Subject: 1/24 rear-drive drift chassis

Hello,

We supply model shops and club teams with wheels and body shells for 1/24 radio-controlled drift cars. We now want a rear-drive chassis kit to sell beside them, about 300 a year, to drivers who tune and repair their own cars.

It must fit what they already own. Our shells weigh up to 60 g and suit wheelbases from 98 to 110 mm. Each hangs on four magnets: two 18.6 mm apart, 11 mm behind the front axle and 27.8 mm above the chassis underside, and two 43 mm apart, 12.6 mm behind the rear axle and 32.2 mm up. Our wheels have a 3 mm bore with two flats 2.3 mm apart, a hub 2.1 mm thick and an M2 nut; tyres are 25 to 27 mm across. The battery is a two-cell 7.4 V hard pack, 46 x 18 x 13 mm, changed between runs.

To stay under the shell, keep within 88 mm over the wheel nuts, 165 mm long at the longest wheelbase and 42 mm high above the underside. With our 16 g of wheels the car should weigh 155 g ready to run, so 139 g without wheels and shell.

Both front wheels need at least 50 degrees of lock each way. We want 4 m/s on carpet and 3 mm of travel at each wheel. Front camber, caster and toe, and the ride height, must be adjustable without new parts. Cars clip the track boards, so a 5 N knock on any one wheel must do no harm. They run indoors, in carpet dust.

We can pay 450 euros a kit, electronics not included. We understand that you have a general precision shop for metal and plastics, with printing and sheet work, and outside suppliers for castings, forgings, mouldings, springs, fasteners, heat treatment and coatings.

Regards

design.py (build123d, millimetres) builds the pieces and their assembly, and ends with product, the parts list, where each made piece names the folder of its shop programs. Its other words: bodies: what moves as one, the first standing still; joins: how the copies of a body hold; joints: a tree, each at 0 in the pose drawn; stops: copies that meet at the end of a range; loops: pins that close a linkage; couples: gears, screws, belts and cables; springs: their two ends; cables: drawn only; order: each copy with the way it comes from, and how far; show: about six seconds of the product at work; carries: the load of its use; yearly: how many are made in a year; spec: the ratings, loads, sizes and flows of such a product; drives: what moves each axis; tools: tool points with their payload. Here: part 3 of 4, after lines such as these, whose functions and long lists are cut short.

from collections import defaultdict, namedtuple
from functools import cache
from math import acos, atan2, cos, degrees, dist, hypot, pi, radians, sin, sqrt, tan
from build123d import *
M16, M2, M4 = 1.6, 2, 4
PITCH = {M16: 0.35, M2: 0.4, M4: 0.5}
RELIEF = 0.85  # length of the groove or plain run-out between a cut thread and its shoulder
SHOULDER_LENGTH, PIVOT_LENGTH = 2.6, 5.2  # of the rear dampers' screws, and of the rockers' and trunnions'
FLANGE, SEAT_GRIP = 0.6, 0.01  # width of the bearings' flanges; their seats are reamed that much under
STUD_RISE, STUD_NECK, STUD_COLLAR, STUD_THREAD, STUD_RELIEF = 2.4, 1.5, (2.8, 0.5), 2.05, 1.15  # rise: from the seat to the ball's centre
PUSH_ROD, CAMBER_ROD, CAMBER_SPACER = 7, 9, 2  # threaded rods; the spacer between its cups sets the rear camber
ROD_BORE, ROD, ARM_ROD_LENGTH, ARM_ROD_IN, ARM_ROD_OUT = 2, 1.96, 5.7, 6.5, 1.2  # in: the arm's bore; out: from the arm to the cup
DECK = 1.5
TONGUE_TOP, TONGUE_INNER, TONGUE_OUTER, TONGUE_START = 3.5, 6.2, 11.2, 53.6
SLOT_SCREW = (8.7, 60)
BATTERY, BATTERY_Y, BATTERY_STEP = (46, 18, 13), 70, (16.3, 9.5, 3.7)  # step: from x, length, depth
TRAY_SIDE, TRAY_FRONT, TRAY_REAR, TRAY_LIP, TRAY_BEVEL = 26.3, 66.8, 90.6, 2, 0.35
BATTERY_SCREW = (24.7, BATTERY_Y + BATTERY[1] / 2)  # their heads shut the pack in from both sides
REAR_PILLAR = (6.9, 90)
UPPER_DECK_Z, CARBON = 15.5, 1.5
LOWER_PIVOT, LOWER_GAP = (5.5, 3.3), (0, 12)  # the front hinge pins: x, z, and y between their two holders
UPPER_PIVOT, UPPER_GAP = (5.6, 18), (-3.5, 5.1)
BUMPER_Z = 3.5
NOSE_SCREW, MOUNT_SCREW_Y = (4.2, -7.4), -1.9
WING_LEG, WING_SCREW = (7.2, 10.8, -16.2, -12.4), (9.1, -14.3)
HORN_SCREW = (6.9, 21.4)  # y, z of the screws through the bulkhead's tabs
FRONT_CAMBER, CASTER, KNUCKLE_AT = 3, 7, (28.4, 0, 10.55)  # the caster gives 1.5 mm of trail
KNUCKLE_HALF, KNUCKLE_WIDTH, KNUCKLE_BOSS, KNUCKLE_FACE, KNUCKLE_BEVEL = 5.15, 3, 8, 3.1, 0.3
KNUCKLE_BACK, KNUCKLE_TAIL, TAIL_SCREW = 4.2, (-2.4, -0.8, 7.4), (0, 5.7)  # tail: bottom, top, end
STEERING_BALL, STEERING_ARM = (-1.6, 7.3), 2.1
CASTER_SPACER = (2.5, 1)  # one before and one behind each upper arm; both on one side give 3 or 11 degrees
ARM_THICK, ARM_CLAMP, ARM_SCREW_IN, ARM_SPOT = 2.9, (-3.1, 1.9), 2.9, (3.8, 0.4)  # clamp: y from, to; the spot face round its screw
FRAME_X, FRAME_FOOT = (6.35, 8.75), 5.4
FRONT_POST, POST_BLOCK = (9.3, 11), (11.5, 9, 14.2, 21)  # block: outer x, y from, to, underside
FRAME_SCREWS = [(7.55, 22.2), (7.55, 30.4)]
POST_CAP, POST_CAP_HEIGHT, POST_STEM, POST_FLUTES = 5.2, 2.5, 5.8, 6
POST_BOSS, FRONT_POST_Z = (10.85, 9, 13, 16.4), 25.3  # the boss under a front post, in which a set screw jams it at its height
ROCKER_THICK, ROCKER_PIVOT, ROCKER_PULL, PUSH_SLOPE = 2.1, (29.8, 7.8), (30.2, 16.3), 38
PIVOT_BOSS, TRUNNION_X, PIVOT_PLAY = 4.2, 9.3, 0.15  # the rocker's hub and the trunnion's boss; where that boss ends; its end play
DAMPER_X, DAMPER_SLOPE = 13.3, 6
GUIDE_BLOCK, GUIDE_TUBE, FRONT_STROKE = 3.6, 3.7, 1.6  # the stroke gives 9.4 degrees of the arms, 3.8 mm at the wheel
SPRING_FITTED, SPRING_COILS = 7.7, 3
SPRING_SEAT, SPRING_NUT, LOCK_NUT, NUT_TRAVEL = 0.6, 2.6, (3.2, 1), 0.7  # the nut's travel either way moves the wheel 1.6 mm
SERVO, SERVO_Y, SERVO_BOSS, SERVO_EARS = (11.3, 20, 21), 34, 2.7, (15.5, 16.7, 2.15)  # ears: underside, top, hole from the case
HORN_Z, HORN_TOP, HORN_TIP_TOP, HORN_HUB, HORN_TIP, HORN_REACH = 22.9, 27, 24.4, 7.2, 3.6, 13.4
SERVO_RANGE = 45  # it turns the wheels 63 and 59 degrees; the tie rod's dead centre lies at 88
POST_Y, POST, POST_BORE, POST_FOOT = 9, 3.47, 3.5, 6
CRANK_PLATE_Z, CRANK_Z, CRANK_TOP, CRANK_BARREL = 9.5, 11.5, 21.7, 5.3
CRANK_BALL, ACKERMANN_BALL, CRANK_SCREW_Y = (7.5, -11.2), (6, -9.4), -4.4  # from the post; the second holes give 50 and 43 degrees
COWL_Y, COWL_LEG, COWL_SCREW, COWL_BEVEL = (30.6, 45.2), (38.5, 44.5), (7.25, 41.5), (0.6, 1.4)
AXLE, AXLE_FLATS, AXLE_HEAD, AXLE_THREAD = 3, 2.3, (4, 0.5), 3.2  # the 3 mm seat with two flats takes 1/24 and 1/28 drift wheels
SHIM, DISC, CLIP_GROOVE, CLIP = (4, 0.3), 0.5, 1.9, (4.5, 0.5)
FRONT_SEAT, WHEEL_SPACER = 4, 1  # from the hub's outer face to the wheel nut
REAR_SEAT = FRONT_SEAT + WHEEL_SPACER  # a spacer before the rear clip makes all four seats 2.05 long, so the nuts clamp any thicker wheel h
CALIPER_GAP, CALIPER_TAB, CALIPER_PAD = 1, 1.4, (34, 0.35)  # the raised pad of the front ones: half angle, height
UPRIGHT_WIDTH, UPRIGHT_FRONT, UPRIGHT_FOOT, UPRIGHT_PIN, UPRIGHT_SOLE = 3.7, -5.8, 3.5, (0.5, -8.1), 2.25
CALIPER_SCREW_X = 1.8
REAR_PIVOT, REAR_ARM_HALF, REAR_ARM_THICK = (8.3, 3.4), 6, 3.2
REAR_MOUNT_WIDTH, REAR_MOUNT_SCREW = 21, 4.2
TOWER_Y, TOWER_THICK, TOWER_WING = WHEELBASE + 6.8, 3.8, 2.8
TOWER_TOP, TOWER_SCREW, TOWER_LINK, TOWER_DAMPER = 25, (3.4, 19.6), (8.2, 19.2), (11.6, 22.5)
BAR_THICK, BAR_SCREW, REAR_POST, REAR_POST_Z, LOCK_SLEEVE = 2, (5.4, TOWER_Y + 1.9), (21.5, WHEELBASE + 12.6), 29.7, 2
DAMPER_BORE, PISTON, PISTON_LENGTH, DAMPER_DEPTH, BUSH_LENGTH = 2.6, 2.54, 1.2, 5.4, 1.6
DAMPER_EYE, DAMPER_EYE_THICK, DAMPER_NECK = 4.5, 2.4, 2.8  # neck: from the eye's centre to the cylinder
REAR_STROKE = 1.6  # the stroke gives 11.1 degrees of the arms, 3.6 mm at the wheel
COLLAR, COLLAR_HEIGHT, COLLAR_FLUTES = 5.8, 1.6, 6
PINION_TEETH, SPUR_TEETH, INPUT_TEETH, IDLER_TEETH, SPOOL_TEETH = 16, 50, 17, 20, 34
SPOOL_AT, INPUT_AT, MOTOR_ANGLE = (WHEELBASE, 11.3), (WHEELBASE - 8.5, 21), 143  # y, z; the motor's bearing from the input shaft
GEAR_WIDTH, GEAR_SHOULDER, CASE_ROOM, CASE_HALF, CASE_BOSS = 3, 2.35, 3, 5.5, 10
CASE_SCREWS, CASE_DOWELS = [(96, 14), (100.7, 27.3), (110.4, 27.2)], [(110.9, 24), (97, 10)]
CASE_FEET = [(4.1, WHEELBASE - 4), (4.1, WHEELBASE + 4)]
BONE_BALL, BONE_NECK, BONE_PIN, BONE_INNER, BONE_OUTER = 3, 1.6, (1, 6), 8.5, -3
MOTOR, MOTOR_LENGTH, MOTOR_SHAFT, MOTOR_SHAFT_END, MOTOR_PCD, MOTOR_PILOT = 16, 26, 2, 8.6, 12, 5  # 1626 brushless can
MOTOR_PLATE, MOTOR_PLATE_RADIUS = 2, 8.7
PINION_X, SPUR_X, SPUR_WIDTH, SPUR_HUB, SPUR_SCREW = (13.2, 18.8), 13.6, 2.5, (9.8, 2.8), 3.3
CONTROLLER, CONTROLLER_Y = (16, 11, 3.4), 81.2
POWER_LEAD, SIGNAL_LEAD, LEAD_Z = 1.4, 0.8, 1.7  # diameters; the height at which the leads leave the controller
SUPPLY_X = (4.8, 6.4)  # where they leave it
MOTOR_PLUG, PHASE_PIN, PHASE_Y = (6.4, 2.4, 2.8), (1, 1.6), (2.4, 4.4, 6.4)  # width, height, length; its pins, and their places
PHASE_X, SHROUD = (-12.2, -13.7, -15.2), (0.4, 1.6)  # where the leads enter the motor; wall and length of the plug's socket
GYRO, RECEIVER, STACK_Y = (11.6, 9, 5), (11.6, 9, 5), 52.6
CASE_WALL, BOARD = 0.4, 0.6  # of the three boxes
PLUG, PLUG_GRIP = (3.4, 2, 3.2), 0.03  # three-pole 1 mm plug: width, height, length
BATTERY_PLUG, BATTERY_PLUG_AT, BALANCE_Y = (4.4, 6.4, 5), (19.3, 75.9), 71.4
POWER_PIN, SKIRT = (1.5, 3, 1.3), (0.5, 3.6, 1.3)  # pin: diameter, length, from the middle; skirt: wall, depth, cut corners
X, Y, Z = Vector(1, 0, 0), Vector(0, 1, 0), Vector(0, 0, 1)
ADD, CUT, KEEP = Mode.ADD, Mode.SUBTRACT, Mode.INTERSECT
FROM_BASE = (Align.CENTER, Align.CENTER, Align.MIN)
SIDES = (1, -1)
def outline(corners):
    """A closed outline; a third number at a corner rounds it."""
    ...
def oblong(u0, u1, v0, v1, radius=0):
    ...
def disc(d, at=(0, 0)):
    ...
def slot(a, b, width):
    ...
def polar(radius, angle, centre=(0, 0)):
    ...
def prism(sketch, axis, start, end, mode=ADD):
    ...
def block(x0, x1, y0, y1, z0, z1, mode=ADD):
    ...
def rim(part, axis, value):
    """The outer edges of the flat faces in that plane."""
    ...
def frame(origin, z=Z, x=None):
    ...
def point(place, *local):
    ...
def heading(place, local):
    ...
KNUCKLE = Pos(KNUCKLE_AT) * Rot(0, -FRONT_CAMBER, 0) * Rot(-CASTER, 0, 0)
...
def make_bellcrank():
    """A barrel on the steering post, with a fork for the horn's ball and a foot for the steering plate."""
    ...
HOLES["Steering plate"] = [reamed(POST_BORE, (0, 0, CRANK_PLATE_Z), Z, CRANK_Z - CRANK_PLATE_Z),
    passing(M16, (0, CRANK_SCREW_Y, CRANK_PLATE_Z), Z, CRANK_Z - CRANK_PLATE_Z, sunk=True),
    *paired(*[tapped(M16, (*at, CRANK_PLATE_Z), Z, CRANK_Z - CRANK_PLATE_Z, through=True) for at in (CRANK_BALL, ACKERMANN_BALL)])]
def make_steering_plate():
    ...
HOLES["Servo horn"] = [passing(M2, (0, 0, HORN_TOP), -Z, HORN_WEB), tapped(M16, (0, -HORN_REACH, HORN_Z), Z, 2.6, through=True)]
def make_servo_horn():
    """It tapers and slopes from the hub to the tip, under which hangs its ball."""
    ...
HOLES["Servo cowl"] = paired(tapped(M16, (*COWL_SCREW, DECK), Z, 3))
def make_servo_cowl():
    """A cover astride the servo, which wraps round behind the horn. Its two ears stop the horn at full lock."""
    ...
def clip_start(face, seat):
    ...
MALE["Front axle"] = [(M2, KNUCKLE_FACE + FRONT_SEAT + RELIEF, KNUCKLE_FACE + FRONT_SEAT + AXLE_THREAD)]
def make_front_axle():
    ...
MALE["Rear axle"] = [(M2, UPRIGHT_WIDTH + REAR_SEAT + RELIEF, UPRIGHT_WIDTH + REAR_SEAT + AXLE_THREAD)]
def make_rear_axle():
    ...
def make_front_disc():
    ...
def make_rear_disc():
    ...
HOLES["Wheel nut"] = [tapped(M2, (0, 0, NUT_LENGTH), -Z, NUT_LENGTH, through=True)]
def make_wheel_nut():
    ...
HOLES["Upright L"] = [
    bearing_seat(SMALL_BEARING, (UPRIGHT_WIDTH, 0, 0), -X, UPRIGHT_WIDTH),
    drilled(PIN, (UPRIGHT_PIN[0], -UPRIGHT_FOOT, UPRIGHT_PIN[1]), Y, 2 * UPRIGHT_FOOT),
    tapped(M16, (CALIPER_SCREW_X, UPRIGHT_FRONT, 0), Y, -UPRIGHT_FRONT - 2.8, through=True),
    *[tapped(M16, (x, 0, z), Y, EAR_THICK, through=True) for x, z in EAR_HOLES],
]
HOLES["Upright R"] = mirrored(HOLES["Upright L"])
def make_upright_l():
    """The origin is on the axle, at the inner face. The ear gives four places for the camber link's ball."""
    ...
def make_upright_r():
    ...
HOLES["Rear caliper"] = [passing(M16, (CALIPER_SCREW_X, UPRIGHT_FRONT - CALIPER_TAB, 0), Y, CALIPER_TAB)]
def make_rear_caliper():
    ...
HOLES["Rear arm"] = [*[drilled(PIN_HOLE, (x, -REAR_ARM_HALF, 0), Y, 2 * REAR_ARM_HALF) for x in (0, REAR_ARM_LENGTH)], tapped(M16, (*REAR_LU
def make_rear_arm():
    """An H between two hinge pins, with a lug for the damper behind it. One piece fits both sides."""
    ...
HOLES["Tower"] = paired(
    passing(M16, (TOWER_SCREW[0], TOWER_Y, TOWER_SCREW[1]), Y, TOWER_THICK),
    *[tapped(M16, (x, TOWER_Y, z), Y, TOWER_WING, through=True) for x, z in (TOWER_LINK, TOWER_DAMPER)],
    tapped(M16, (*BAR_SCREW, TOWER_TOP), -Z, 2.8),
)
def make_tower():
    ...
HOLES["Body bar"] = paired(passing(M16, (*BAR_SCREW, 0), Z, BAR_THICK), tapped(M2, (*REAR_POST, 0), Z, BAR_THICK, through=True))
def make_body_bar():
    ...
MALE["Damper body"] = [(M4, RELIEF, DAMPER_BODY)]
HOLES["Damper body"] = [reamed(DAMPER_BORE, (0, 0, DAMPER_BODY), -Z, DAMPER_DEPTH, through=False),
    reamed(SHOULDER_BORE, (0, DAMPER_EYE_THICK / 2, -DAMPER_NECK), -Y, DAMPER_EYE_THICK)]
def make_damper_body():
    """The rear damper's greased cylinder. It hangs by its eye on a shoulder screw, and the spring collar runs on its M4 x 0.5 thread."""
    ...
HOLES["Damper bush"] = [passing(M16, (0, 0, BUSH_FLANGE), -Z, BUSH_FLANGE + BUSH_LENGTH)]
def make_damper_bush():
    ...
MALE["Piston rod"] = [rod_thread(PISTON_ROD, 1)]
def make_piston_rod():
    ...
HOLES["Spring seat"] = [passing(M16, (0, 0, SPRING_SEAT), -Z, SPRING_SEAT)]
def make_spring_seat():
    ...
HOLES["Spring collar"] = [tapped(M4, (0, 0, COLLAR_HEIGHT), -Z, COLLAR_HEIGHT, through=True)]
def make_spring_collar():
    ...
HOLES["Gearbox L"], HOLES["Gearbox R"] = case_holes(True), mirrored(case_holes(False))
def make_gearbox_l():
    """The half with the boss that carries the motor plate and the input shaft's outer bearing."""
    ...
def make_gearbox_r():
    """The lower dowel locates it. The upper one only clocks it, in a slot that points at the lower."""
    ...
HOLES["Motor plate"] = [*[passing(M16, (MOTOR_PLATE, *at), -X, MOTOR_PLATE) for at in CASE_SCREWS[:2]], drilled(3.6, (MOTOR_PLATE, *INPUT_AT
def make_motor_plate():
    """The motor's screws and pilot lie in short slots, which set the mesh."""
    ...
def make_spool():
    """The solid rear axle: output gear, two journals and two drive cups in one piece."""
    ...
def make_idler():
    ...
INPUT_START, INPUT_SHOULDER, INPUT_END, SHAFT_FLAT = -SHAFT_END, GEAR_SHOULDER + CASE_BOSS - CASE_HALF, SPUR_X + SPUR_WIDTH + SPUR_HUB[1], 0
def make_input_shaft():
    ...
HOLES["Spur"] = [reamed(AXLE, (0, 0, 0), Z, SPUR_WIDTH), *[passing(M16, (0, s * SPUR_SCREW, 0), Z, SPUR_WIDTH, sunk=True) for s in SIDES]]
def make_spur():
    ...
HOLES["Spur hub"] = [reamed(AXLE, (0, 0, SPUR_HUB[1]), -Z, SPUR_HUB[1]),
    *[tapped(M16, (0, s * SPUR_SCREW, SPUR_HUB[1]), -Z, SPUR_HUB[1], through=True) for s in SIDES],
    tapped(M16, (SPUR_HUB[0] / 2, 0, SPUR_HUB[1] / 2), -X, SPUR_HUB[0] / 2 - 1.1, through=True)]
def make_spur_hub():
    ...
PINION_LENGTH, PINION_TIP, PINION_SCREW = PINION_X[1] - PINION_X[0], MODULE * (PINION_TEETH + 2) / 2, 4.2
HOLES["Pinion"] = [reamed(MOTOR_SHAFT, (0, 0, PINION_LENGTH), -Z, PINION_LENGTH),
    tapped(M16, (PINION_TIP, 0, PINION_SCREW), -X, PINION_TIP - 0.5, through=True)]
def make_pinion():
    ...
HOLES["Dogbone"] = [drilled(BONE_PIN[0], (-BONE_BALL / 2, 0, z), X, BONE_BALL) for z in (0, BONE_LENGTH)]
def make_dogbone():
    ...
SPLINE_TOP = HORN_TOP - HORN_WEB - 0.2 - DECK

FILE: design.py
def skirt(play=0):
    """The battery plug's skirt, a D in plan. Turned round, it stands on the pack before its pins touch."""
    w, h, (wall, _, corner) = BATTERY_PLUG[0] / 2, BATTERY_PLUG[1] / 2, SKIRT
    edge = outline([(-w, -h), (w - corner, -h), (w, corner - h), (w, h - corner), (w - corner, h), (-w, h)])
    with BuildSketch() as sketch:
        add(offset(edge, play, kind=Kind.INTERSECTION, mode=Mode.PRIVATE) if play else edge)
        add(offset(edge, -wall - play, kind=Kind.INTERSECTION, mode=Mode.PRIVATE), mode=CUT)
    return sketch.sketch


@cache
def make_battery():
    """A hard case with a seam at half height. A step at one end holds the keyed socket, and the centre tap's for a balance charger."""
    (width, length, height), (step_x, step_length, step_depth), (x, y) = BATTERY, BATTERY_STEP, BATTERY_PLUG_AT
    floor = height - step_depth
    with BuildPart() as case:
        prism(oblong(-width / 2, width / 2, 0, length, 1.2), "Z", 0, height)
        chamfer(rim(case, "Z", height), 0.6)
        block(step_x, width, 0, step_length, floor, height, CUT)
        with BuildSketch(Plane.XY.offset(height / 2 - 0.6)):
            add(oblong(-width, width, -5, length + 5))
            add(oblong(0.15 - width / 2, width / 2 - 0.15, 0.15, length - 0.15, 1.05), mode=CUT)
        extrude(amount=0.25, mode=CUT)
        prism(Pos(x, y - BATTERY_Y) * skirt(0.05), "Z", floor - SKIRT[1] - 0.1, floor, CUT)
        for s in SIDES:
            prism(disc(POWER_PIN[0] - PLUG_GRIP, (x, y - BATTERY_Y + s * POWER_PIN[2])), "Z", floor - POWER_PIN[1] - 0.2, floor, CUT)
        prism(disc(1, (x, BALANCE_Y - BATTERY_Y)), "Z", floor - POWER_PIN[1], floor, CUT)
    return case.part


@cache
def make_battery_plug():
    width, length, height = BATTERY_PLUG
    with BuildPart() as plug:
        prism(oblong(-width / 2, width / 2, -length / 2, length / 2, 0.7), "Z", 0, height)
        block(-3, 3, -length, -length / 2 + 0.3, 1.4, 2, CUT)
        prism(skirt(), "Z", -SKIRT[1], 0)
        for s in SIDES:
            prism(disc(POWER_PIN[0], (0, s * POWER_PIN[2])), "Z", -POWER_PIN[1], 0)
    return plug.part


@cache
def make_foam_pad():
    """Drawn as the battery squeezes it, from 1.4 to 1 mm."""
    with BuildPart() as pad:
        prism(oblong(-7.5, 7.5, 0, 6, 0.5), "Z", 0, UPPER_DECK_Z - DECK - BATTERY[2])
    return pad.part


def plug_outline(pinch, size=PLUG):
    w, h = (size[0] - pinch) / 2, (size[1] - pinch) / 2
    return outline([(-w, -h), (w, -h), (w, h - 0.4), (w - 0.4, h), (-w, h)])


@cache
def make_plug(pinch=0):
    """Keyed by one cut corner. It stands 1 mm out of its socket, whose mouth is z = 0."""
    with BuildPart() as plug:
        prism(plug_outline(pinch), "Z", 1 - PLUG[2], 1)
    return plug.part


@cache
def make_motor_plug(pinch=0):
    """Keyed by one cut corner. Its face is z = 0, and its pins point to -z."""
    with BuildPart() as plug:
        prism(plug_outline(pinch, MOTOR_PLUG), "Z", 0, MOTOR_PLUG[2])
        for y in PHASE_Y:
            prism(disc(PHASE_PIN[0] - pinch, (y - PHASE_Y[1], 0)), "Z", -PHASE_PIN[1], 0)
    return plug.part


MOTOR_SOCKET = frame((-CONTROLLER[0] / 2, PHASE_Y[1], LEAD_Z), -X, -Y)
GYRO_SOCKETS = [frame((s * GYRO[0] / 2, 2.6, 3.3), X * s, Y * s) for s in SIDES]
RECEIVER_SOCKETS = [frame((RECEIVER[0] / 2, 2.6, 3.3), X, Y), frame((-2.6, 6.6, RECEIVER[2]), Z, X)]


def box_room(size):
    return oblong(CASE_WALL - size[0] / 2, size[0] / 2 - CASE_WALL, CASE_WALL, size[1] - CASE_WALL, 0.3)


def radio_box(size, sockets):
    with BuildPart() as box:
        prism(oblong(-size[0] / 2, size[0] / 2, 0, size[1], 0.6), "Z", 0, size[2])
        prism(box_room(size), "Z", CASE_WALL, size[2] - CASE_WALL, CUT)
        for at in sockets:
            add(at * make_plug(-0.1), mode=CUT)
    return box.part


def board(size, chips, sockets=()):
    """The circuit board in a box, with its chips (x, y, width, length, height) and its sockets."""
    top = CASE_WALL + BOARD
    with BuildPart() as card:
        block(-size[0], size[0], 0, size[1], CASE_WALL, top)
        for x, y, width, length, height in chips:
            block(x - width / 2, x + width / 2, y - length / 2, y + length / 2, top, top + height)
        for at in sockets:
            plug = (at * make_plug()).bounding_box()
            block(plug.min.X - 0.4, plug.max.X + 0.4, plug.min.Y - 0.4, plug.max.Y + 0.4, top, size[2])
            add(at * make_plug(PLUG_GRIP), mode=CUT)
        prism(box_room(size), "Z", CASE_WALL, size[2] - CASE_WALL, KEEP)
    return card.part


@cache
def make_gyro():
    return radio_box(GYRO, GYRO_SOCKETS)


@cache
def make_gyro_board():
    """Rate sensor and processor."""
    return board(GYRO, [(0, 2.8, 3, 3, 0.9), (0, 6.8, 3, 3, 0.8), (3.4, 7, 1.6, 0.8, 0.8), (-3.4, 7, 1.6, 0.8, 0.8)], GYRO_SOCKETS)


@cache
def make_receiver():
    return radio_box(RECEIVER, RECEIVER_SOCKETS)


@cache
def make_receiver_board():
    """Radio chip, crystal and chip antenna."""
    return board(RECEIVER, [(0, 2.8, 4, 4, 0.9), (-3.8, 2.6, 1.6, 2, 0.6), (2.6, 7.4, 3.2, 1.6, 1.1)], RECEIVER_SOCKETS)


@cache
def make_controller():
    width, length, height = CONTROLLER
    with BuildPart() as box:
        prism(oblong(-width / 2, width / 2, 0, length, 0.6), "Z", 0, height)
        chamfer(rim(box, "Z", height), 0.3)
        for k in range(5):  # cooling ribs
            block(-5.5, 2, 2 + 1.6 * k, 2.8 + 1.6 * k, height - 0.5, height, CUT)
        prism(box_room(CONTROLLER), "Z", CASE_WALL, height - 0.5 - CASE_WALL, CUT)
        prism(slot(*[(x, LEAD_Z) for x in SUPPLY_X], POWER_LEAD + 0.1), "Y", 0, CASE_WALL, CUT)
        add(MOTOR_SOCKET * Box(MOTOR_PLUG[0] + 2 * SHROUD[0], MOTOR_PLUG[1] + 2 * SHROUD[0], SHROUD[1], align=FROM_BASE, mode=Mode.PRIVATE))
        add(MOTOR_SOCKET * make_motor_plug(-0.1), mode=CUT)
        prism(disc(SIGNAL_LEAD + 0.1, (0, LEAD_Z)), "Y", 0, CASE_WALL, CUT)
    return box.part


@cache
def make_controller_board():
    """Six transistors in three half bridges, the motor's socket, the processor, and the regulator's coil and chip."""
    bridges = [(x, y, 2, 2, 0.8) for x in (-4.8, -2.4) for y in (2.4, 5.5, 8.6)]
    with BuildPart() as card:
        add(board(CONTROLLER, [*bridges, (-6.9, PHASE_Y[1], 1.6, MOTOR_PLUG[0], 1.45), (1.2, 5.5, 4, 4, 0.9), (5.4, 8, 3, 3, 1.4), (5.4, 4.2, 2, 2, 0.8)]))
        add(MOTOR_SOCKET * make_motor_plug(PLUG_GRIP), mode=CUT)
    return card.part


# ================================================================ where each copy stands, and the order of assembly
places, bodies, joins, joints, loops, couples, springs, stops = defaultdict(list), {"frame": []}, [], [], [], [], [], []
HAND = {1: "L", -1: "R"}
TURN_OVER = {**dict.fromkeys(("Cup", "Left-hand cup", "Damper guide", "E-clip"), Rot(0, 0, 180)),
    **dict.fromkeys(("Steering arm", "Rear arm", "Rear caliper"), Rot(0, 180, 0))}


def sided(v, side):
    v = Vector(v)
    return Vector(side * v.X, v.Y, v.Z)


def put(piece, place=Location(), body="frame", side=1):
    """Sets a copy, and gives its name. The place is that on the left side; side -1 takes it across."""
    if side < 0:
        place = frame(sided(place.position, -1), sided(heading(place, Z), -1), -sided(heading(place, X), -1)) * TURN_OVER.get(piece, Location())
    places[piece].append(place)
    name = f"{piece}-{len(places[piece])}"
    bodies.setdefault(body, []).append(name)
    return name


def place_of(copy):
    piece, _, number = copy.rpartition("-")
    return places[piece][int(number) - 1]


def step(copy, way=None, travel=12):
    """One step of the order; without a way the copy comes along its own z, as a screw does."""
    copies = [copy] if isinstance(copy, str) else list(copy)
    return {"put": copies, "from": Vector(way) if way is not None else heading(place_of(copies[0]), Z), "travel": travel}


def group(name, first, steps, way, travel=25):
    return [{"group": name, "steps": [{"put": [first]}, *steps]}, {"put": ["@" + name], "from": Vector(way), "travel": travel}]


def screw(piece, at, way, body="frame", side=1, on=Location()):
    """A screw whose head bears at that point, and comes from that way."""
    return step(put(piece, on * frame(at, way), body, side))


def stud(ball, way, body, side):
    return step(put("Ball stud", frame(ball, way), body, side), travel=6)


def bearing(kind, at, way, housing, fixed, turning, side):
    """A flanged bearing whose flange bears at that point. Gives its step and its inner ring."""
    outer, inner = put(kind + " outer ring", frame(at, way), fixed, side), put(kind + " inner ring", frame(at, way), turning, side)
    joins.append([outer, housing, "press"])  # both rings are push fits, which flange and shoulders locate
    return step([outer, inner], travel=2.3), inner


def joint(name, kind, on, at, axis, side=1, **more):
    joints.append({"name": name, "type": kind, "on": on, "moves": name, "at": sided(at, side), "axis": Vector(axis), **more})


def loop(first, second, at, side, kind="ball", axis=Z, **more):
    loops.append({"between": [first, second], "at": sided(at, side), "axis": Vector(axis), "type": kind, **more})


def at_rest(end):
    """The springs hold that end's dampers on their stops."""
    return {f"{end} damper {hand}": 0 for hand in HAND.values()}


def cup(ball, toward, stud_way, body, side, piece="Cup"):
    """A cup on that ball, its shank pointing to another point. Gives its name and the way along the shank."""
    along = (Vector(toward) - ball).normalized()
    return put(piece, frame(ball, Vector(stud_way) - along * along.dot(Vector(stud_way)), along), body, side), sided(along, side)


def link(rod, a, b, stud_a, stud_b, body, side, origin=0, spacers=(), last="Cup"):
    """A rod with its two cups; its origin lies that far from its middle. Gives its first copy and the other steps."""
    middle = frame((a + b) / 2, b - a, Z)
    between = [step(put(spacer, middle, body, side), travel=6) for spacer in spacers]
    return put(rod, middle * Pos(0, 0, origin), body, side), between + [step(name, -way, 4) for name,
        way in (cup(a, b, stud_a, body, side), cup(b, a, stud_b, body, side, last))]


def hub(axle, rotor, place, housing, width, seat, fixed, turning, side):
    """The steps that fit bearings, axle, disc and wheel nut in a knuckle or an upright.
    The axle is pressed into the inboard bearing while a sleeve backs its inner ring through the empty seat; the outboard one follows, pushed by both rings."""
    (inside, outside), out = width, sided(heading(place, X), side)
    spindle = place * frame((0, 0, 0), X, Z if axle == "Front axle" else Y)
    fits = [bearing("Bearing 3x6", point(place, x, 0, 0), heading(place, X * way), housing, fixed, turning, side) for x, way in ((inside, -1), (outside, 1))]
    shaft = put(axle, spindle, turning, side)
    joins.extend([inner, shaft, "press"] for _, inner in fits)
    clip = put("E-clip", spindle * Pos(0, 0, clip_start(outside, seat)), turning, side)
    spacers = [put("Wheel spacer", spindle * Pos(0, 0, disc_start(outside) + DISC + WHEEL_SPACER / 2), turning, side)] if seat > FRONT_SEAT else []
    return [
        fits[0][0], step(shaft, -out, 16), {**fits[1][0], "travel": 12},
        step(put("Shim", spindle * Pos(0, 0, outside + FLANGE), turning, side), out, 10),
        step(put(rotor, spindle * Pos(0, 0, disc_start(outside)), turning, side), out, 10),
        *[step(spacer, out, 10) for spacer in spacers], step(clip, -heading(place_of(clip), X), 5),
        step(put("Wheel nut", spindle * Pos(0, 0, outside + seat), turning, side), out, 5),
    ]


def front_arm(piece, place, end, ball, stud_way, body, side, more=()):
    """An arm with its rod, cup and clamp screw. Gives its first copy and the other steps."""
    arm, out = put(f"{piece} {HAND[side]}", place, body, side), sided(heading(place, X), side)
    rod = put("Arm rod", place * frame((end + ARM_ROD_OUT - RELIEF, 0, 0), X), body, side)
    eye, _ = cup(ball, place.position, stud_way, body, side)
    return arm, [step(rod, out, 8), step(eye, out, 4), screw("Clamp screw", (end - ARM_SCREW_IN, -ROD / 2 - 2, 0), -Y, body, side, place), *more]


def from_below(piece, spots, sides=SIDES):
    return [screw(piece, (*at, 0), -Z, side=side) for at in spots for side in sides]

def front_steps():
    steps = [{"put": [put("Front deck")]}]
    steps += [step(put("Front pin mount", Pos(0, FRONT_MOUNT_Y, 0))), *from_below("Sunk screw M1.6x5", [(2.6, FRONT_MOUNT_Y)])]
    for side in SIDES:
        lower = f"lower arm {HAND[side]}"
        steps += [step(put("Hinge pin 16", frame((LOWER_PIVOT[0], LOWER_GAP[1] + 2, LOWER_PIVOT[1]), -Y), side=side), travel=4)]
        steps += group(lower, *front_arm("Lower arm", LOWER_ARM, LOWER_END, LOWER_BALL, heading(KNUCKLE, -Z), lower, side,
            [stud(PUSH_LOW, heading(LOWER_ARM, X), lower, side)]), -Y)
        joint(lower, "hinge", "frame", LOWER_ARM.position + Y * 6, Y * -side, side)
    steps += [step(put("Nose mount"), -Y), *from_below("Sunk screw M1.6x5", [(0, MOUNT_SCREW_Y)], [1])]
    steps += [step(put("Steering post", Pos(0, POST_Y, 0))), *from_below("Sunk screw M2x5", [(0, POST_Y)], [1])]
    steps += [step(put("Pillar 14", Pos(0, y, DECK))) for y in SERVO_HOLES] + from_below("Sunk screw M2x5", [(0, y) for y in SERVO_HOLES], [1])
    steps += [step([put("Servo case", Pos(0, SERVO_Y, DECK)), put("Servo output", Pos(0, SERVO_Y, DECK), "steering")], travel=20)]
    steps += [screw("Cap screw M2x4", (0, y, SERVO_EARS[1]), Z) for y in SERVO_HOLES]
    crank = Pos(0, POST_Y, 0)
    steps += group("bellcrank", put("Bellcrank", crank, "bellcrank"),
        [step(put("Steering plate", crank, "bellcrank"), -Z), screw("Sunk screw M1.6x4", (0, CRANK_SCREW_Y, CRANK_PLATE_Z), -Z, "bellcrank", on=crank),
            *[stud(TIE_INNER, Z, "bellcrank", side) for side in SIDES]], Z)
    steps += [screw("Wafer screw M2x4", (0, POST_Y, CRANK_TOP + 0.1), Z)]
    horn_ball = Vector(0, SERVO_Y - HORN_REACH, HORN_Z - STUD_RISE)
    steps += group("horn", put("Servo horn", Pos(0, SERVO_Y, 0), "steering"), [stud(horn_ball, -Z, "steering", 1)],
        Z) + [screw("Horn screw", (0, SERVO_Y, HORN_TOP), Z, "steering")]
    joint("steering", "hinge", "frame", (0, SERVO_Y, SERVO_TOP), Z, range=[-SERVO_RANGE, SERVO_RANGE], after=at_rest("front"))
    stops.extend({"joint": "steering", "at": way * SERVO_RANGE, "between": ["Servo horn-1", "Servo cowl-1"]} for way in SIDES)
    joint("bellcrank", "hinge", "frame", (0, POST_Y, (CRANK_Z + CRANK_TOP) / 2), Z)
    loop("bellcrank", "steering", horn_ball, 1, "slot", along=Y)
    for side in SIDES:
        steps += side_frame_steps(side) + front_corner_steps(side)
    steps += [step(put("Servo cowl"), travel=28), *from_below("Sunk screw M1.6x4", [COWL_SCREW])]
    steps += [step(put("Bumper", Pos(0, 0, BUMPER_Z)), -Y), step(put("Bulkhead"), -Y, 25), *from_below("Sunk screw M2x8", [NOSE_SCREW])]
    steps += [screw("Small screw M1.6x4", (8, *HORN_SCREW), X, side=side) for side in SIDES]
    return steps + [step(put("Nose wing"), -Y), *[screw("Sunk screw M1.6x4", (*WING_SCREW, BUMPER_Z), -Z, side=side) for side in SIDES]]


def side_frame_steps(side):
    """The side frame with its rocker, damper and body post."""
    hand, out, way = HAND[side], X * side, sided(DAMPER_WAY, side)
    rocker, guide, rod = f"rocker {hand}", f"damper guide {hand}", f"front damper {hand}"
    ball, axis = Vector(DAMPER_X, *ROCKER_PULL), frame(TRUNNION, DAMPER_WAY, X)
    seat, nut = GUIDE_BLOCK / 2 + SPRING_SEAT, GUIDE_BLOCK / 2 + SPRING_SEAT + SPRING_FITTED
    body, (eye, _) = put("Damper guide", axis, guide, side), cup(ball, TRUNNION, X, rod, side)
    spring, collar = put("Front spring", axis * Pos(0, 0, seat), guide, side), put("Spring nut", axis * Pos(0, 0, nut), rod, side)
    shaft = put("Pull rod", axis * Pos(0, 0, -GUIDE_BLOCK / 2), rod, side)
    damper = group(rod, shaft,
        [step(body, -way, 13), step(eye, -way, 4), step(spring, way, 14), step(collar, way, 10),
            step(put("Lock nut", axis * Pos(0, 0, nut + SPRING_NUT), rod, side), way, 4)], out, 10)
    steps = [
        step(put(f"Rocker {hand}", body=rocker, side=side), out),
        screw("Pivot screw", (FRAME_X[1] + PIVOT_LENGTH, *ROCKER_PIVOT), X, side=side),
        stud(PUSH_HIGH, X, rocker, side), stud(ball, X, rocker, side), *damper,
        screw("Pivot screw", (DAMPER_X - GUIDE_ARM - PIVOT_LENGTH, TRUNNION.Y, TRUNNION.Z), -X, guide, side),
        screw("Body post", (*FRONT_POST, FRONT_POST_Z), Z, side=side),
        {**screw("Set screw M2x2", (*FRONT_POST, FRONT_POST_Z - POST_STEM - 2), -Z, side=side), "travel": 4},
    ]
    joint(rocker, "hinge", "frame", ((ROCKER_X + ROCKER_HUB) / 2, *ROCKER_PIVOT), X, side)
    joint(guide, "hinge", "frame", (TRUNNION_X - PIVOT_LENGTH / 2, TRUNNION.Y, TRUNNION.Z), X, side)
    joint(rod, "slide", guide, TRUNNION, -way, side, range=[0, FRONT_STROKE])
    loop(rod, rocker, ball, side)
    stops.extend([{"joint": rod, "at": 0, "between": [eye, body]}, {"joint": rod, "at": FRONT_STROKE, "between": [shaft, body]}])
    springs.append({"copy": spring, "from": [guide, sided(point(axis, 0, 0, seat), side)], "to": [rod, sided(point(axis, 0, 0, nut), side)]})
    return group(f"side frame {hand}", put(f"Side frame {hand}", side=side), steps, Z) + from_below("Sunk screw M1.6x4", FRAME_SCREWS, [side])


def front_corner_steps(side):
    hand, up, lean = HAND[side], heading(KNUCKLE, Z), Vector(0, *polar(1, 90 - CASTER))
    lower, upper, kingpin, axle, tie, push = (f"{name} {hand}" for name in ("lower arm", "upper arm", "knuckle", "front axle", "tie rod", "pushrod"))
    knuckle, back = put(f"Knuckle {hand}", KNUCKLE, kingpin, side), sided(heading(KNUCKLE, Y), side)
    steps = group(push, *link(f"Threaded rod {PUSH_ROD}", PUSH_LOW, PUSH_HIGH, X, X, push, side, PUSH_ROD / 2), X * side, 8)
    steps += group(kingpin, knuckle, [
        *hub("Front axle", "Front disc", KNUCKLE, knuckle, (-KNUCKLE_WIDTH / 2, KNUCKLE_FACE), FRONT_SEAT, kingpin, axle, side),
        stud(LOWER_BALL, -up, kingpin, side), stud(UPPER_BALL, up, kingpin, side),
        step(put(f"Front caliper {hand}", KNUCKLE, kingpin, side), back),
        step(put("Steering arm", KNUCKLE * Pos(0, 0, KNUCKLE_TAIL[1] + STEERING_ARM / 2), kingpin, side), back),
        screw("Pan screw M1.6x5", (*TAIL_SCREW, KNUCKLE_TAIL[0] - CALIPER_TAB), -Z, kingpin, side, KNUCKLE), stud(TIE_OUTER, up, kingpin, side),
    ], lean)
    (a, stud_a), (b, stud_b) = ((TIE_OUTER, up), (TIE_INNER, Z))[::side]  # both left-handed ends point to the driver's right, so both rods turn alike
    steps += group(tie, *link("Tie rod", a, b, stud_a, stud_b, tie, side, last="Left-hand cup"), Z, 8)
    steps += group(upper, *front_arm("Upper arm", UPPER_ARM, UPPER_END, UPPER_BALL, up, upper, side), lean, 7)
    front, rear = (put("Caster spacer", frame((UPPER_PIVOT[0], y + way * CASTER_SPACER[1] / 2, UPPER_PIVOT[1]), Y), side=side) for y, way in zip(UPPER_GAP, SIDES))
    steps += [step(rear, Z, 8), step(put("Hinge pin 14", frame((UPPER_PIVOT[0], UPPER_GAP[1] + 2.9, UPPER_PIVOT[1]), -Y), side=side), travel=14), step(front, -Y, 5)]
    joint(upper, "hinge", "frame", UPPER_ARM.position + Y, Y * -side, side)
    joint(kingpin, "ball", lower, LOWER_BALL, sided(up, side), side)
    joint(axle, "hinge", kingpin, point(KNUCKLE, 0.8, 0, 0), sided(heading(KNUCKLE, X), side) * side, side)
    joint(tie, "ball", "bellcrank", TIE_INNER, Z, side)
    joint(push, "ball", lower, PUSH_LOW, X, side)
    loop(upper, kingpin, UPPER_BALL, side)
    loop(tie, kingpin, TIE_OUTER, side)
    loop(push, f"rocker {hand}", PUSH_HIGH, side)
    return steps


def meshing(centre, teeth, driver, driver_teeth, driver_angle):
    """The angle at which a gear's teeth lie in the gaps of its driver."""
    bearing_to = degrees(atan2(centre[1] - driver[1], centre[0] - driver[0]))
    return bearing_to + 180 - (0.5 - (bearing_to - driver_angle) * driver_teeth / 360 % 1) * 360 / teeth


IDLER_ANGLE = meshing(IDLER_AT, IDLER_TEETH, SPOOL_AT, SPOOL_TEETH, 0)
INPUT_ANGLE = meshing(INPUT_AT, INPUT_TEETH, IDLER_AT, IDLER_TEETH, IDLER_ANGLE) % (360 / INPUT_TEETH) + 3 * 360 / INPUT_TEETH
PINION_ANGLE = meshing(MOTOR_AT, PINION_TEETH, INPUT_AT, SPUR_TEETH, INPUT_ANGLE) % (360 / PINION_TEETH) + 90


def on_shaft(x, centre, angle=0):
    return frame((x, *centre), X, (0, *polar(1, angle)))


def gearbox_steps():
    halves = {side: put(f"Gearbox {HAND[side]}") for side in SIDES}
    spool, shaft = put("Spool", on_shaft(0, SPOOL_AT), "drive"), put("Input shaft", on_shaft(0, INPUT_AT, INPUT_ANGLE), "input shaft")
    idler = put("Idler", on_shaft(0, IDLER_AT, IDLER_ANGLE), "idler")
    seats = {side: [] for side in SIDES}
    for side in SIDES:
        for kind, at, x, body, axle in (("Bearing 6x10", SPOOL_AT, CASE_ROOM, "drive", spool), ("Bearing 3x6", IDLER_AT, CASE_ROOM, "idler", idler),
                ("Bearing 3x6", INPUT_AT, CASE_ROOM + (side > 0) * (CASE_BOSS - CASE_HALF), "input shaft", shaft)):
            fit, inner = bearing(kind, (x, *at), -X, halves[side], "frame", body, side)
            seats[side].append({**fit, "travel": 11})
            joins.append([inner, axle, "press"])
    dowels = [put("Dowel", frame((-2.5, *at), X)) for at in CASE_DOWELS]
    joins.extend([dowel, halves[1], "press"] for dowel in dowels)  # m6 in H7, a light drive fit; the blind holes keep them in
    steps = [
        *seats[1], step(dowels, -X), step(spool, -X, 25), step(idler, -X, 25), step(shaft, -X, 25),
        *group("right half", halves[-1], seats[-1], -X),
        *[screw("Cap screw M1.6x10", (-CASE_HALF, *at), -X) for at in CASE_SCREWS],
    ]
    for name, at in (("drive", SPOOL_AT), ("idler", IDLER_AT), ("input shaft", INPUT_AT), ("motor", MOTOR_AT)):
        joint(name, "hinge", "frame", (0, *at), X, **({"after": at_rest("rear")} if name == "drive" else {}))
    return group("gearbox", halves[1], steps, Z, 35) + from_below("Sunk screw M1.6x4", CASE_FEET)


def rear_corner_steps(side):
    hand, out, pin_way = HAND[side], sided(heading(UPRIGHT, X), side), (BONE_B - BONE_A).normalized()
    arm, carrier, axle, bone = (f"{name} {hand}" for name in ("rear arm", "upright", "rear axle", "dogbone"))
    shaft, upright = put("Dogbone", frame(BONE_A, pin_way, Y), bone, side), put(f"Upright {hand}", UPRIGHT, carrier, side)
    pins = [put("Drive pin", frame(at - Y * BONE_PIN[1] / 2, Y), bone, side) for at in (BONE_A, BONE_B)]
    joins.extend([pin, shaft, "press"] for pin in pins)
    steps = group(bone, shaft, [step(pin, travel=6) for pin in pins], X * side, 5)
    steps += group(carrier, upright, [
        *hub("Rear axle", "Rear disc", UPRIGHT, upright, (0, UPRIGHT_WIDTH), REAR_SEAT, carrier, axle, side), stud(LINK_OUTER, Y, carrier, side),
        step(put("Rear caliper", UPRIGHT, carrier, side), -Y), screw("Pan screw M1.6x4", (CALIPER_SCREW_X, UPRIGHT_FRONT - CALIPER_TAB, 0), -Y, carrier, side,
            UPRIGHT),
    ], out, 12)
    hinge_pin = put("Grooved pin", frame(HUB_PIN + Y * REAR_ARM_HALF, -Y), carrier, side)
    steps += [step(hinge_pin, Y, 13)]
    joins.append([hinge_pin, upright, "press"])
    joint(carrier, "hinge", arm, HUB_PIN, Y, side)
    joint(axle, "hinge", carrier, point(UPRIGHT, UPRIGHT_WIDTH / 2, 0, 0), out * side, side)
    joint(bone, "ball", axle, BONE_B, sided(pin_way, side), side)  # this end can slide in its cup too
    loop("drive", bone, BONE_A, side, "slot", Y, along=X)  # the inner ball slides in the spool
    couples.append({"follows": axle, "drive": "drive", "ratio": 1, "between": [pins[0], "Spool-1"]})  # the pins carry the turn from slot to slot
    return steps


def rear_damper_steps(side):
    hand, down = HAND[side], (DAMPER_LOW - DAMPER_HIGH).normalized()
    tube, rod, way = f"damper body {hand}", f"rear damper {hand}", sided(down, side)
    axis = frame(DAMPER_HIGH + down * DAMPER_NECK, down)
    seat_z = DAMPER_SPAN - SPRING_SEAT
    spring_z = seat_z + 0.25 - SPRING_FITTED
    body, bush = put("Damper body", axis, tube, side), put("Damper bush", axis * Pos(0, 0, DAMPER_BODY), tube, side)
    piston, seat = put("Piston rod", axis * Pos(0, 0, DAMPER_BODY - BUSH_LENGTH), rod, side), put("Spring seat", axis * Pos(0, 0, seat_z), rod, side)
    spring = put("Rear spring", axis * Pos(0, 0, spring_z), tube, side)
    steps = [
        step(put("Spring collar", axis * Pos(0, 0, spring_z - COLLAR_HEIGHT), tube, side), way, 8),
        step(piston, way, 6), step(bush, way, 8), step(spring, way, 14), step(seat, way, 5), step(cup(DAMPER_LOW, DAMPER_HIGH, Y, rod, side)[0], way, 4),
    ]
    joins.append([bush, body, "glue"])
    joint(tube, "hinge", "frame", DAMPER_HIGH, Y, side)
    joint(rod, "slide", tube, point(axis, 0, 0, DAMPER_BODY), -way, side, range=[0, REAR_STROKE])
    loop(rod, f"rear arm {hand}", DAMPER_LOW, side)
    stops.extend([{"joint": rod, "at": 0, "between": [piston, bush]}, {"joint": rod, "at": REAR_STROKE, "between": [seat, bush]}])
    springs.append({"copy": spring, "from": [tube, sided(point(axis, 0, 0, spring_z), side)],
        "to": [rod, sided(point(axis, 0, 0, spring_z + SPRING_FITTED), side)]})
    return [*group(rod, body, steps, Y, 10), screw("Shoulder screw", DAMPER_HIGH + Y * SHOULDER_LENGTH / 2, Y, side=side)]


def deck_steps():
    # The wheelbase slides from 98 to 110 mm in the slots while four screws are slack; the decks stand here as one clamped body
    steps = [step(put("Main deck"))]
    steps += [step(put("Pillar 12", Pos(*at, TONGUE_TOP), side=side)) for at in (SLOT_SCREW, REAR_PILLAR) for side in SIDES] + from_below("Sunk screw M2x7",
        [SLOT_SCREW, REAR_PILLAR])
    return steps + [step(put("Rear pin mount", Pos(0, REAR_MOUNT_Y[0], 0) * Rot(0, 0, 180))),
        *from_below("Sunk screw M1.6x5", [(REAR_MOUNT_SCREW, REAR_MOUNT_Y[0])]), *gearbox_steps()]


def rear_steps():
    steps = []
    for side in SIDES:
        arm = f"rear arm {HAND[side]}"
        steps += [step(put("Hinge pin 16", frame(REAR_ARM.position - Y * (REAR_ARM_HALF + 2), Y), side=side), travel=4)]
        steps += group(arm, put("Rear arm", REAR_ARM, arm, side), [stud(DAMPER_LOW, Y, arm, side)], Y)
        joint(arm, "hinge", "frame", REAR_ARM.position, Y * -side, side)
    steps += [step(put("Rear pin mount", Pos(0, REAR_MOUNT_Y[1], 0)), Y), *from_below("Sunk screw M1.6x5", [(REAR_MOUNT_SCREW, REAR_MOUNT_Y[1])])]
    tower = []
    for side in SIDES:
        name = f"camber link {HAND[side]}"
        steps += rear_corner_steps(side)
        tower += [stud(LINK_INNER, -Y, "frame", side), *group(name,
            *link(f"Threaded rod {CAMBER_ROD}", LINK_INNER, LINK_OUTER, -Y, Y, name, side, CAMBER_ROD / 2, ["Spacer"]), -Y, 6)]
        joint(name, "ball", "frame", LINK_INNER, Y, side)
        loop(name, f"upright {HAND[side]}", LINK_OUTER, side)
    steps += group("tower", put("Tower"), tower, Y, 12) + [screw("Cap screw M1.6x6", (TOWER_SCREW[0], TOWER_Y + TOWER_THICK, TOWER_SCREW[1]), Y, side=side)
        for side in SIDES]
    steps += [*rear_damper_steps(1), *rear_damper_steps(-1), step(put("Body bar", Pos(0, 0, TOWER_TOP)))]
    for side in SIDES:
        post = put("Body post", Pos(*REAR_POST, REAR_POST_Z), side=side)
        steps += [screw("Wing pillar", (*BAR_SCREW, TOWER_TOP + BAR_THICK), Z, side=side),
            *group(f"rear post {HAND[side]}", post, [step(put("Lock sleeve", Pos(*REAR_POST, TOWER_TOP + BAR_THICK), side=side), -Z, 6)], Z, 5)]
    return steps


def plugged(unit, place, sockets):
    plugs = [put("Plug", place * at) for at in sockets]
    joins.extend([plug, unit, "press"] for plug in plugs)  # held by their sprung contacts
    return [step(plug, travel=3) for plug in plugs]


GYRO_AT, RECEIVER_AT = Pos(0, STACK_Y, DECK), Pos(0, STACK_Y, DECK + GYRO[2])
CONTROLLER_Z = UPPER_DECK_Z + CARBON
PLUG_TOP = DECK + BATTERY[2] - BATTERY_STEP[2] + BATTERY_PLUG[2]


def electric_steps():
    gyro, receiver = put("Gyro", GYRO_AT), put("Receiver", RECEIVER_AT)
    deck, pad = put("Upper deck", Pos(0, 0, UPPER_DECK_Z)), put("Foam pad", Pos(0, BATTERY_Y + 10, DECK + BATTERY[2]))
    controller = put("Speed controller", Pos(0, CONTROLLER_Y, CONTROLLER_Z))
    joins.extend([[gyro, "Front deck-1", "glue"], [receiver, gyro, "glue"], [pad, deck, "glue"], [controller, deck, "glue"]])  # double-sided tape
    boards = put("Gyro board", GYRO_AT), put("Receiver board", RECEIVER_AT), put("Controller board", place_of(controller))
    steps = [step([gyro, boards[0]]), step([receiver, boards[1]]), *plugged(boards[0], GYRO_AT, GYRO_SOCKETS),
        *plugged(boards[1], RECEIVER_AT, RECEIVER_SOCKETS)]
    steps += [{"group": "upper deck", "steps": [{"put": [deck]}, step(pad, -Z)]}, {"put": ["@upper deck"], "path": [-Y, Z * 25]}]
    steps += [screw(piece, (*at, CONTROLLER_Z - under), Z, side=side) for piece, at,
        under in (("Cap screw M2x5", SLOT_SCREW, 0), ("Sunk screw M2x5", REAR_PILLAR, SUNK)) for side in SIDES]
    steps += [step([controller, boards[2]]), step(put("Motor plate", Pos(CASE_BOSS, 0, 0)), X),
        *[screw("Pan screw M1.6x5", (CASE_BOSS + MOTOR_PLATE, *at), X) for at in CASE_SCREWS[:2]]]
    steps += [step([put("Motor can", on_shaft(CASE_BOSS, MOTOR_AT, MOTOR_ANGLE + 90)), put("Motor windings", on_shaft(CASE_BOSS, MOTOR_AT)),
        put("Motor stator", on_shaft(CASE_BOSS, MOTOR_AT)), put("Motor rotor", on_shaft(CASE_BOSS, MOTOR_AT, PINION_ANGLE), "motor")], -X, 12)]
    plug = put("Motor plug", place_of(controller) * MOTOR_SOCKET)
    joins.append([plug, boards[2], "press"])  # held by its sprung contacts
    steps += [*[screw("Pan screw M1.6x4", (CASE_BOSS + MOTOR_PLATE, *at), X) for at in MOTOR_SCREWS], step(plug, travel=4)]
    pinion, spur = on_shaft(PINION_X[0], MOTOR_AT, PINION_ANGLE), on_shaft(SPUR_X, INPUT_AT, INPUT_ANGLE)
    hub_at = spur * Pos(0, 0, SPUR_WIDTH)
    steps += [step(put("Pinion", pinion, "motor")), {**screw("Set screw M1.6x2", (MOTOR_SHAFT / 2 - SHAFT_FLAT + 2, 0, PINION_SCREW), X, "motor", on=pinion),
        "travel": 4}]
    steps += group("spur", put("Spur hub", hub_at, "input shaft"),
        [step(put("Spur", spur, "input shaft"), -X), *[screw("Sunk screw M1.6x5", (0, s * SPUR_SCREW, 0), -Z, "input shaft", on=spur) for s in SIDES]], X, 10)
    return steps + [screw("Set screw M1.6x3", (AXLE / 2 - SHAFT_FLAT + 3, 0, SPUR_HUB[1] / 2), X, "input shaft", on=hub_at)]


def battery_steps():
    """The pack goes in last, from the side and over the tray's lip. One screw comes out to change it."""
    battery, plug = put("Battery", Pos(0, BATTERY_Y, DECK)), put("Battery plug", Pos(*BATTERY_PLUG_AT, PLUG_TOP - BATTERY_PLUG[2]))
    joins.append([plug, battery, "press"])  # held by its sprung contacts
    near, far = (screw("Battery screw", (*BATTERY_SCREW, TRAY_LIP), Z, side=side) for side in SIDES)
    return [far, {"put": [battery], "path": [Z * (TRAY_LIP - DECK + 0.02), X * (BATTERY[0] + 6)]}, near, step(plug)]


# Screws, studs and set screws in metal take medium thread locker, which has no join of its own here
order = front_steps() + deck_steps() + electric_steps() + rear_steps() + battery_steps()

# ================================================================ pieces
BLACK, SILVER, GREEN, STEEL, WEAVE = "black anodised", "aluminium", "#6fcf2a anodised", "stainless steel", "#45474b plastic"
AL7075, AL6061, STAINLESS, ACETAL = "aluminium 7075-T6", "aluminium 6061-T6", "stainless steel 303", "acetal (POM)"
NICKEL, TOUGH, MILD = "#c9c8c2 steel", "alloy steel 42CrMo4", "free-cutting steel 11SMnPb30"  # 42CrMo4 comes hardened and tempered, about 30 HRC
LAMINATE = "phenolic laminate"
MADE = {
    "Front deck": (make_front_deck, AL7075, BLACK), "Main deck": (make_main_deck, AL6061, BLACK), "Upper deck": (make_upper_deck, LAMINATE, WEAVE),
    "Bumper": (make_bumper, LAMINATE, WEAVE), "Nose wing": (make_nose_wing, AL6061, BLACK), "Bulkhead": (make_bulkhead, AL6061, SILVER),
    "Ball stud": (make_ball_stud, "bolt steel 23MnB4", NICKEL), "Cup": (make_cup, "PA6", "black plastic"),
    "Arm rod": (make_arm_rod, TOUGH, NICKEL), "Tie rod": (make_tie_rod, STAINLESS, STEEL),
    "Shoulder screw": (make_shoulder_screw, STAINLESS, STEEL),
    "Nose mount": (make_nose_mount, AL7075, BLACK), "Front pin mount": (make_front_pin_mount, AL7075, BLACK),
    "Rear pin mount": (make_rear_pin_mount, AL7075, BLACK),
    "Lower arm L": (make_lower_arm_l, AL7075, BLACK), "Lower arm R": (make_lower_arm_r, AL7075, BLACK), "Upper arm L": (make_upper_arm_l, AL7075, BLACK),
    "Upper arm R": (make_upper_arm_r, AL7075, BLACK),
    "Knuckle L": (make_knuckle_l, AL7075, BLACK), "Knuckle R": (make_knuckle_r, AL7075, BLACK), "Steering arm": (make_steering_arm, AL7075, GREEN),
    "Front caliper L": (make_front_caliper_l, AL6061, GREEN), "Front caliper R": (make_front_caliper_r, AL6061, GREEN),
    "Side frame L": (make_side_frame_l, AL6061, SILVER), "Side frame R": (make_side_frame_r, AL6061, SILVER), "Rocker L": (make_rocker_l, AL7075, BLACK),
    "Damper guide": (make_damper_guide, AL7075, BLACK), "Pull rod": (make_pull_rod, STAINLESS, STEEL), "Spring nut": (make_spring_nut, AL6061, BLACK),
    "Front spring": (make_front_spring, "spring steel", "#2f9e4f paint"), "Rear spring": (make_rear_spring, "spring steel", "#c8ccd0 paint"),
    "Body post": (make_body_post, TOUGH, NICKEL),
    "Steering post": (make_steering_post, TOUGH, NICKEL), "Bellcrank": (make_bellcrank, AL7075, BLACK), "Steering plate": (make_steering_plate, AL7075, SILVER),
    "Servo horn": (make_servo_horn, AL7075, BLACK), "Servo cowl": (make_servo_cowl, AL6061, BLACK),
    "Front axle": (make_front_axle, TOUGH, NICKEL), "Rear axle": (make_rear_axle, TOUGH, NICKEL), "Front disc": (make_front_disc, "stainless steel 304", STEEL),
    "Rear disc": (make_rear_disc, "stainless steel 304", STEEL), "Wheel nut": (make_wheel_nut, AL7075, BLACK),
    "Upright L": (make_upright_l, AL7075, BLACK), "Upright R": (make_upright_r, AL7075, BLACK), "Rear caliper": (make_rear_caliper, AL6061, GREEN),
    "Rear arm": (make_rear_arm, AL7075, BLACK), "Tower": (make_tower, AL6061, BLACK), "Body bar": (make_body_bar, AL7075, BLACK),
    "Damper body": (make_damper_body, AL7075, SILVER), "Damper bush": (make_damper_bush, "brass C360", "brass"),
    "Piston rod": (make_piston_rod, STAINLESS, STEEL),
    "Spring seat": (make_spring_seat, AL6061, BLACK), "Spring collar": (make_spring_collar, AL6061, SILVER),
    "Gearbox L": (make_gearbox_l, AL7075, BLACK), "Gearbox R": (make_gearbox_r, AL7075, BLACK), "Motor plate": (make_motor_plate, AL7075, GREEN),
    "Spool": (make_spool, AL7075, BLACK), "Idler": (make_idler, TOUGH, "blackened steel"), "Input shaft": (make_input_shaft, TOUGH, "blackened steel"),
    "Spur": (make_spur, ACETAL, "black plastic"), "Spur hub": (make_spur_hub, AL6061, GREEN), "Pinion": (make_pinion, MILD, "blackened steel"),
    "Dogbone": (make_dogbone, TOUGH, "blackened steel"), "Rocker R": (make_rocker_r, AL7075, BLACK),
    "Pivot screw": (make_pivot_screw, STAINLESS, STEEL), "Left-hand cup": (make_left_hand_cup, "PA6", "black plastic"),
}


def thread(male, d, start, end, left=False):
    return {"male": male, "d": d, "pitch": PITCH[d], "from": Vector(start), "to": Vector(end), **({"left": True} if left else {})}

def threads_of(piece):
    inside = [thread(False, h.d, h.at, h.at + h.way * h.depth, h.left) for h in HOLES[piece] if h.kind == "tap"]
    return inside + [thread(True, d, Z * a, Z * b, (d, a, b) in LEFT_HANDED) for d, a, b in MALE[piece]]


def small_screw(name, d, length, finish=STEEL):
    return {"bought": name, "material": "stainless steel 304", "finish": finish, "threads": [thread(True, d, (0, 0, 0), Z * -length)]}


def unit(name, material, finish, grams, threads=()):
    return {"bought": name, "material": material, "finish": finish, "grams": grams, **({"threads": list(threads)} if threads else {})}


SERVO_NAME = "digital micro servo 20 x 21 x 11.3, coreless, metal gears, 3.7 to 6 V, 0.15 N m"
MOTOR_NAME = "brushless motor 1626, 3500 KV, 7.4 V, 27 W continuous, 60 W peak, shaft 2"
CONTROLLER_NAME = "brushless speed controller 7.4 V 18 A with 6 V 2 A regulator, low-voltage and thermal protection"
RECEIVER_NAME, GYRO_NAME = "2.4 GHz micro receiver with failsafe, 6 V", "micro drift gyro, 6 V"
BOUGHT = {
    **{f"Sunk screw M{d:g}x{n}": small_screw(f"countersunk socket screw M{d:g} x {n}, ISO 7046 head", d, n) for d, lengths in ((M16, (4, 5)), (M2, (5, 7, 8)))
        for n in lengths},
    **{f"Cap screw {size}": {"bought": "ISO4762 " + size, "finish": STEEL} for size in ("M1.6x6", "M1.6x10", "M2x4", "M2x5")},
    **{f"Pan screw M1.6x{n:g}": small_screw(f"low-head socket screw M1.6 x {n:g}, head 3 x 1.2", M16, n) for n in (4, 5)},
    **{f"Set screw {size}": {"bought": "ISO4026 " + size} for size in ("M1.6x2", "M1.6x3", "M2x2")},
    **{f"Threaded rod {n}": {"bought": f"ROD M1.6x{n}", "finish": STEEL} for n in (PUSH_ROD, CAMBER_ROD)},
    "Spacer": unit("aluminium spacer for M1.6, 3 x 2", AL6061, SILVER, 0.03),
    "Caster spacer": unit("aluminium spacer 1.5 x 2.5 x 1", AL6061, BLACK, 0.01), "Wheel spacer": unit("aluminium spacer 3 x 4.5 x 1", AL6061, SILVER, 0.02),
    "Lock nut": {"bought": "ISO4035 M1.6", "finish": "blackened steel"},
    "Grooved pin": unit("centre-grooved pin ISO 8742, 1.5 x 12", "stainless steel 304", STEEL, 0.17),
    **{f"Hinge pin {n}": {"bought": f"ISO2338 1.5x{n}", "finish": STEEL} for n in (14, 16)},
    **{f"Pillar {n}": unit(f"hexagon aluminium standoff M2 x {n}, 3.5 across flats", AL6061, BLACK, 0.3,
        [thread(False, M2, (0, 0, 0), Z * 4.6), thread(False, M2, Z * n, Z * (n - 4.6))]) for n in (12, 14)},
    **dict.fromkeys(("Clamp screw", "Battery screw"), {"bought": "ISO4762 M1.6x2", "finish": "blackened steel"}),
    "Small screw M1.6x4": small_screw("small-head socket screw M1.6 x 4, head 2.4 x 1.6", M16, 4),
    "Wafer screw M2x4": small_screw("wafer-head socket screw M2 x 4, head 4.3 x 0.6", M2, 4),
    "Horn screw": small_screw("wafer-head socket screw M2 x 4, head 4.3 x 1.1, black", M2, 4, "blackened steel"),
    "Wing pillar": unit("round standoff M1.6 x 6, male and female", AL6061, SILVER, 0.12,
        [thread(True, M16, (0, 0, 0), Z * -3.7), thread(False, M16, Z * 6, Z * 3)]),
    "Lock sleeve": unit("hexagon standoff M2 x 2, 3 across flats", AL6061, SILVER, 0.03, [thread(False, M2, (0, 0, 0), Z * LOCK_SLEEVE)]),
    "Dowel": {"bought": "ISO2338 2x5"}, "E-clip": {"bought": "DIN6799 1.9", "finish": STEEL},
    "Drive pin": unit("hardened pin 1 x 6 with a knurled middle", "bearing steel", STEEL, 0.04),
    "Shim": unit("shim washer 3 x 4 x 0.3", "stainless steel 304", STEEL, 0.01),
    "Bearing 3x6 inner ring": unit("flanged ball bearing F673ZZ, 3 x 6 x 2", "bearing steel", STEEL, 0.08),
    "Bearing 3x6 outer ring": unit("flanged ball bearing F673ZZ, 3 x 6 x 2", "bearing steel", STEEL, 0.2),
    "Bearing 6x10 inner ring": unit("flanged ball bearing F676ZZ, 6 x 10 x 2.5", "bearing steel", STEEL, 0.2),
    "Bearing 6x10 outer ring": unit("flanged ball bearing F676ZZ, 6 x 10 x 2.5", "bearing steel", STEEL, 0.45),
    "Servo case": unit(SERVO_NAME, "aluminium", BLACK, 10.4), "Servo output": unit(SERVO_NAME, "titanium", STEEL, 0.6,
        [thread(False, M2, Z * SPLINE_TOP, Z * (SPLINE_TOP - 3.6))]),
    "Motor can": unit(MOTOR_NAME, "aluminium", BLACK, 6, [thread(False, M16, (s * MOTOR_PCD / 2, 0, 0), (s * MOTOR_PCD / 2, 0, -2.6)) for s in SIDES]),
    "Motor windings": unit(MOTOR_NAME, "copper", "copper", 9.7), "Motor stator": unit(MOTOR_NAME, "steel", "#5f6345 paint", 1.8),
    "Motor rotor": unit(MOTOR_NAME, "steel", STEEL, 4.5),
    "Battery": unit("hard-case lithium polymer battery pack 2S, 7.4 V, 350 mAh, 40 C, with keyed socket and balance tap", "ABS", "#4a4c52 plastic", 20),
    "Battery plug": unit("two-pole battery plug with 1.5 mm gold pins, keyed, 15 A", "PA6", "black plastic", 0.4),
    "Motor plug": unit("three-pole motor plug with 1 mm gold pins, keyed, 10 A", "PA6", "black plastic", 0.08),
    "Speed controller": unit(CONTROLLER_NAME, "aluminium", BLACK, 0.8), "Controller board": unit(CONTROLLER_NAME, "FR4", "green plastic", 0.6),
    "Receiver": unit(RECEIVER_NAME, "ABS", "black plastic", 0.3), "Receiver board": unit(RECEIVER_NAME, "FR4", "green plastic", 0.4),
    "Gyro": unit(GYRO_NAME, "aluminium", BLACK, 0.5), "Gyro board": unit(GYRO_NAME, "FR4", "green plastic", 0.4),
    "Plug": unit("three-pole plug, 1 mm pitch, keyed, 1 A", "PA6", "white plastic", 0.03),
    "Foam pad": unit("self-adhesive foam pad 15 x 6 x 1.4", "foam", "black rubber", 0.02),
}


def lead(d, *way):
    return {"d": d, "finish": "black rubber", "through": [["frame", Vector(at), Vector(towards).normalized()] for at, towards in way]}


# Supply: battery 7.4 V, 14 A at most -> keyed plug and two leads -> speed controller (18 A) -> keyed plug and three leads -> motor (3.7 A, 8 A at its peak).
# These five are 0.4 mm2 in silicone, good for 200 C; the peak current warms them by about 30 K.
# 6 V, 2 A from the controller's regulator -> throttle lead -> receiver -> gyro -> servo (0.8 A stalled); these three-core leads also carry the pulses.
# There is no stop button: the receiver's failsafe and the battery plug stop the car. As usual on such models, there is no fuse:
# the controller cuts off at low voltage and when hot, and the pack is taken out to be charged, on a balance charger.
SOCKET_Y, SOCKET_X = STACK_Y + 2.6, GYRO[0] / 2 + 1
cables = [
    *[lead(POWER_LEAD, ((BATTERY_PLUG_AT[0], BATTERY_PLUG_AT[1] + s * POWER_PIN[2], PLUG_TOP), Z), ((13.2, 75.2 + s * 1.1, 23.2), -X),
        ((x, CONTROLLER_Y, CONTROLLER_Z + LEAD_Z), (-0.2, 1, -0.2))) for s, x in zip((-1, 1), SUPPLY_X)],
    *[lead(POWER_LEAD, ((-CONTROLLER[0] / 2 - MOTOR_PLUG[2], CONTROLLER_Y + y, CONTROLLER_Z + LEAD_Z), -X), ((x, 80.6, 17.8), (0, -1, -0.2)), ((x, 77.4, 19.6), Z),
        ((x, *polar(MOTOR / 2, 230, MOTOR_AT)), (0, *polar(1, 50)))) for x, y in zip(PHASE_X, PHASE_Y)],
    # The throttle lead crosses from deck to deck; its bow is the slack for the longest wheelbase
    lead(SIGNAL_LEAD, ((0, CONTROLLER_Y, CONTROLLER_Z + LEAD_Z), -Y), ((-2, 73.5, CONTROLLER_Z + 0.6), -Y), ((4.8, 63, CONTROLLER_Z + 0.6), -Y),
        ((1.2, STACK_Y + 6.6, CONTROLLER_Z), -X), ((-2.6, STACK_Y + 6.6, DECK + GYRO[2] + RECEIVER[2] + 1), -Z)),
    lead(SIGNAL_LEAD, ((SOCKET_X, SOCKET_Y, DECK + GYRO[2] + 3.3), X), ((SOCKET_X + 3.4, SOCKET_Y, DECK + GYRO[2] + 0.8), -Z),
        ((SOCKET_X, SOCKET_Y, DECK + 3.3), -X)),
    lead(SIGNAL_LEAD, ((-SOCKET_X, SOCKET_Y, DECK + 3.3), -X), ((-SOCKET_X - 4, SOCKET_Y - 4, DECK + 3.3), -Y),
        ((-SERVO[0] / 2, SERVO_START + SERVO[1] - 1.4, DECK + 3.3), X)),
]
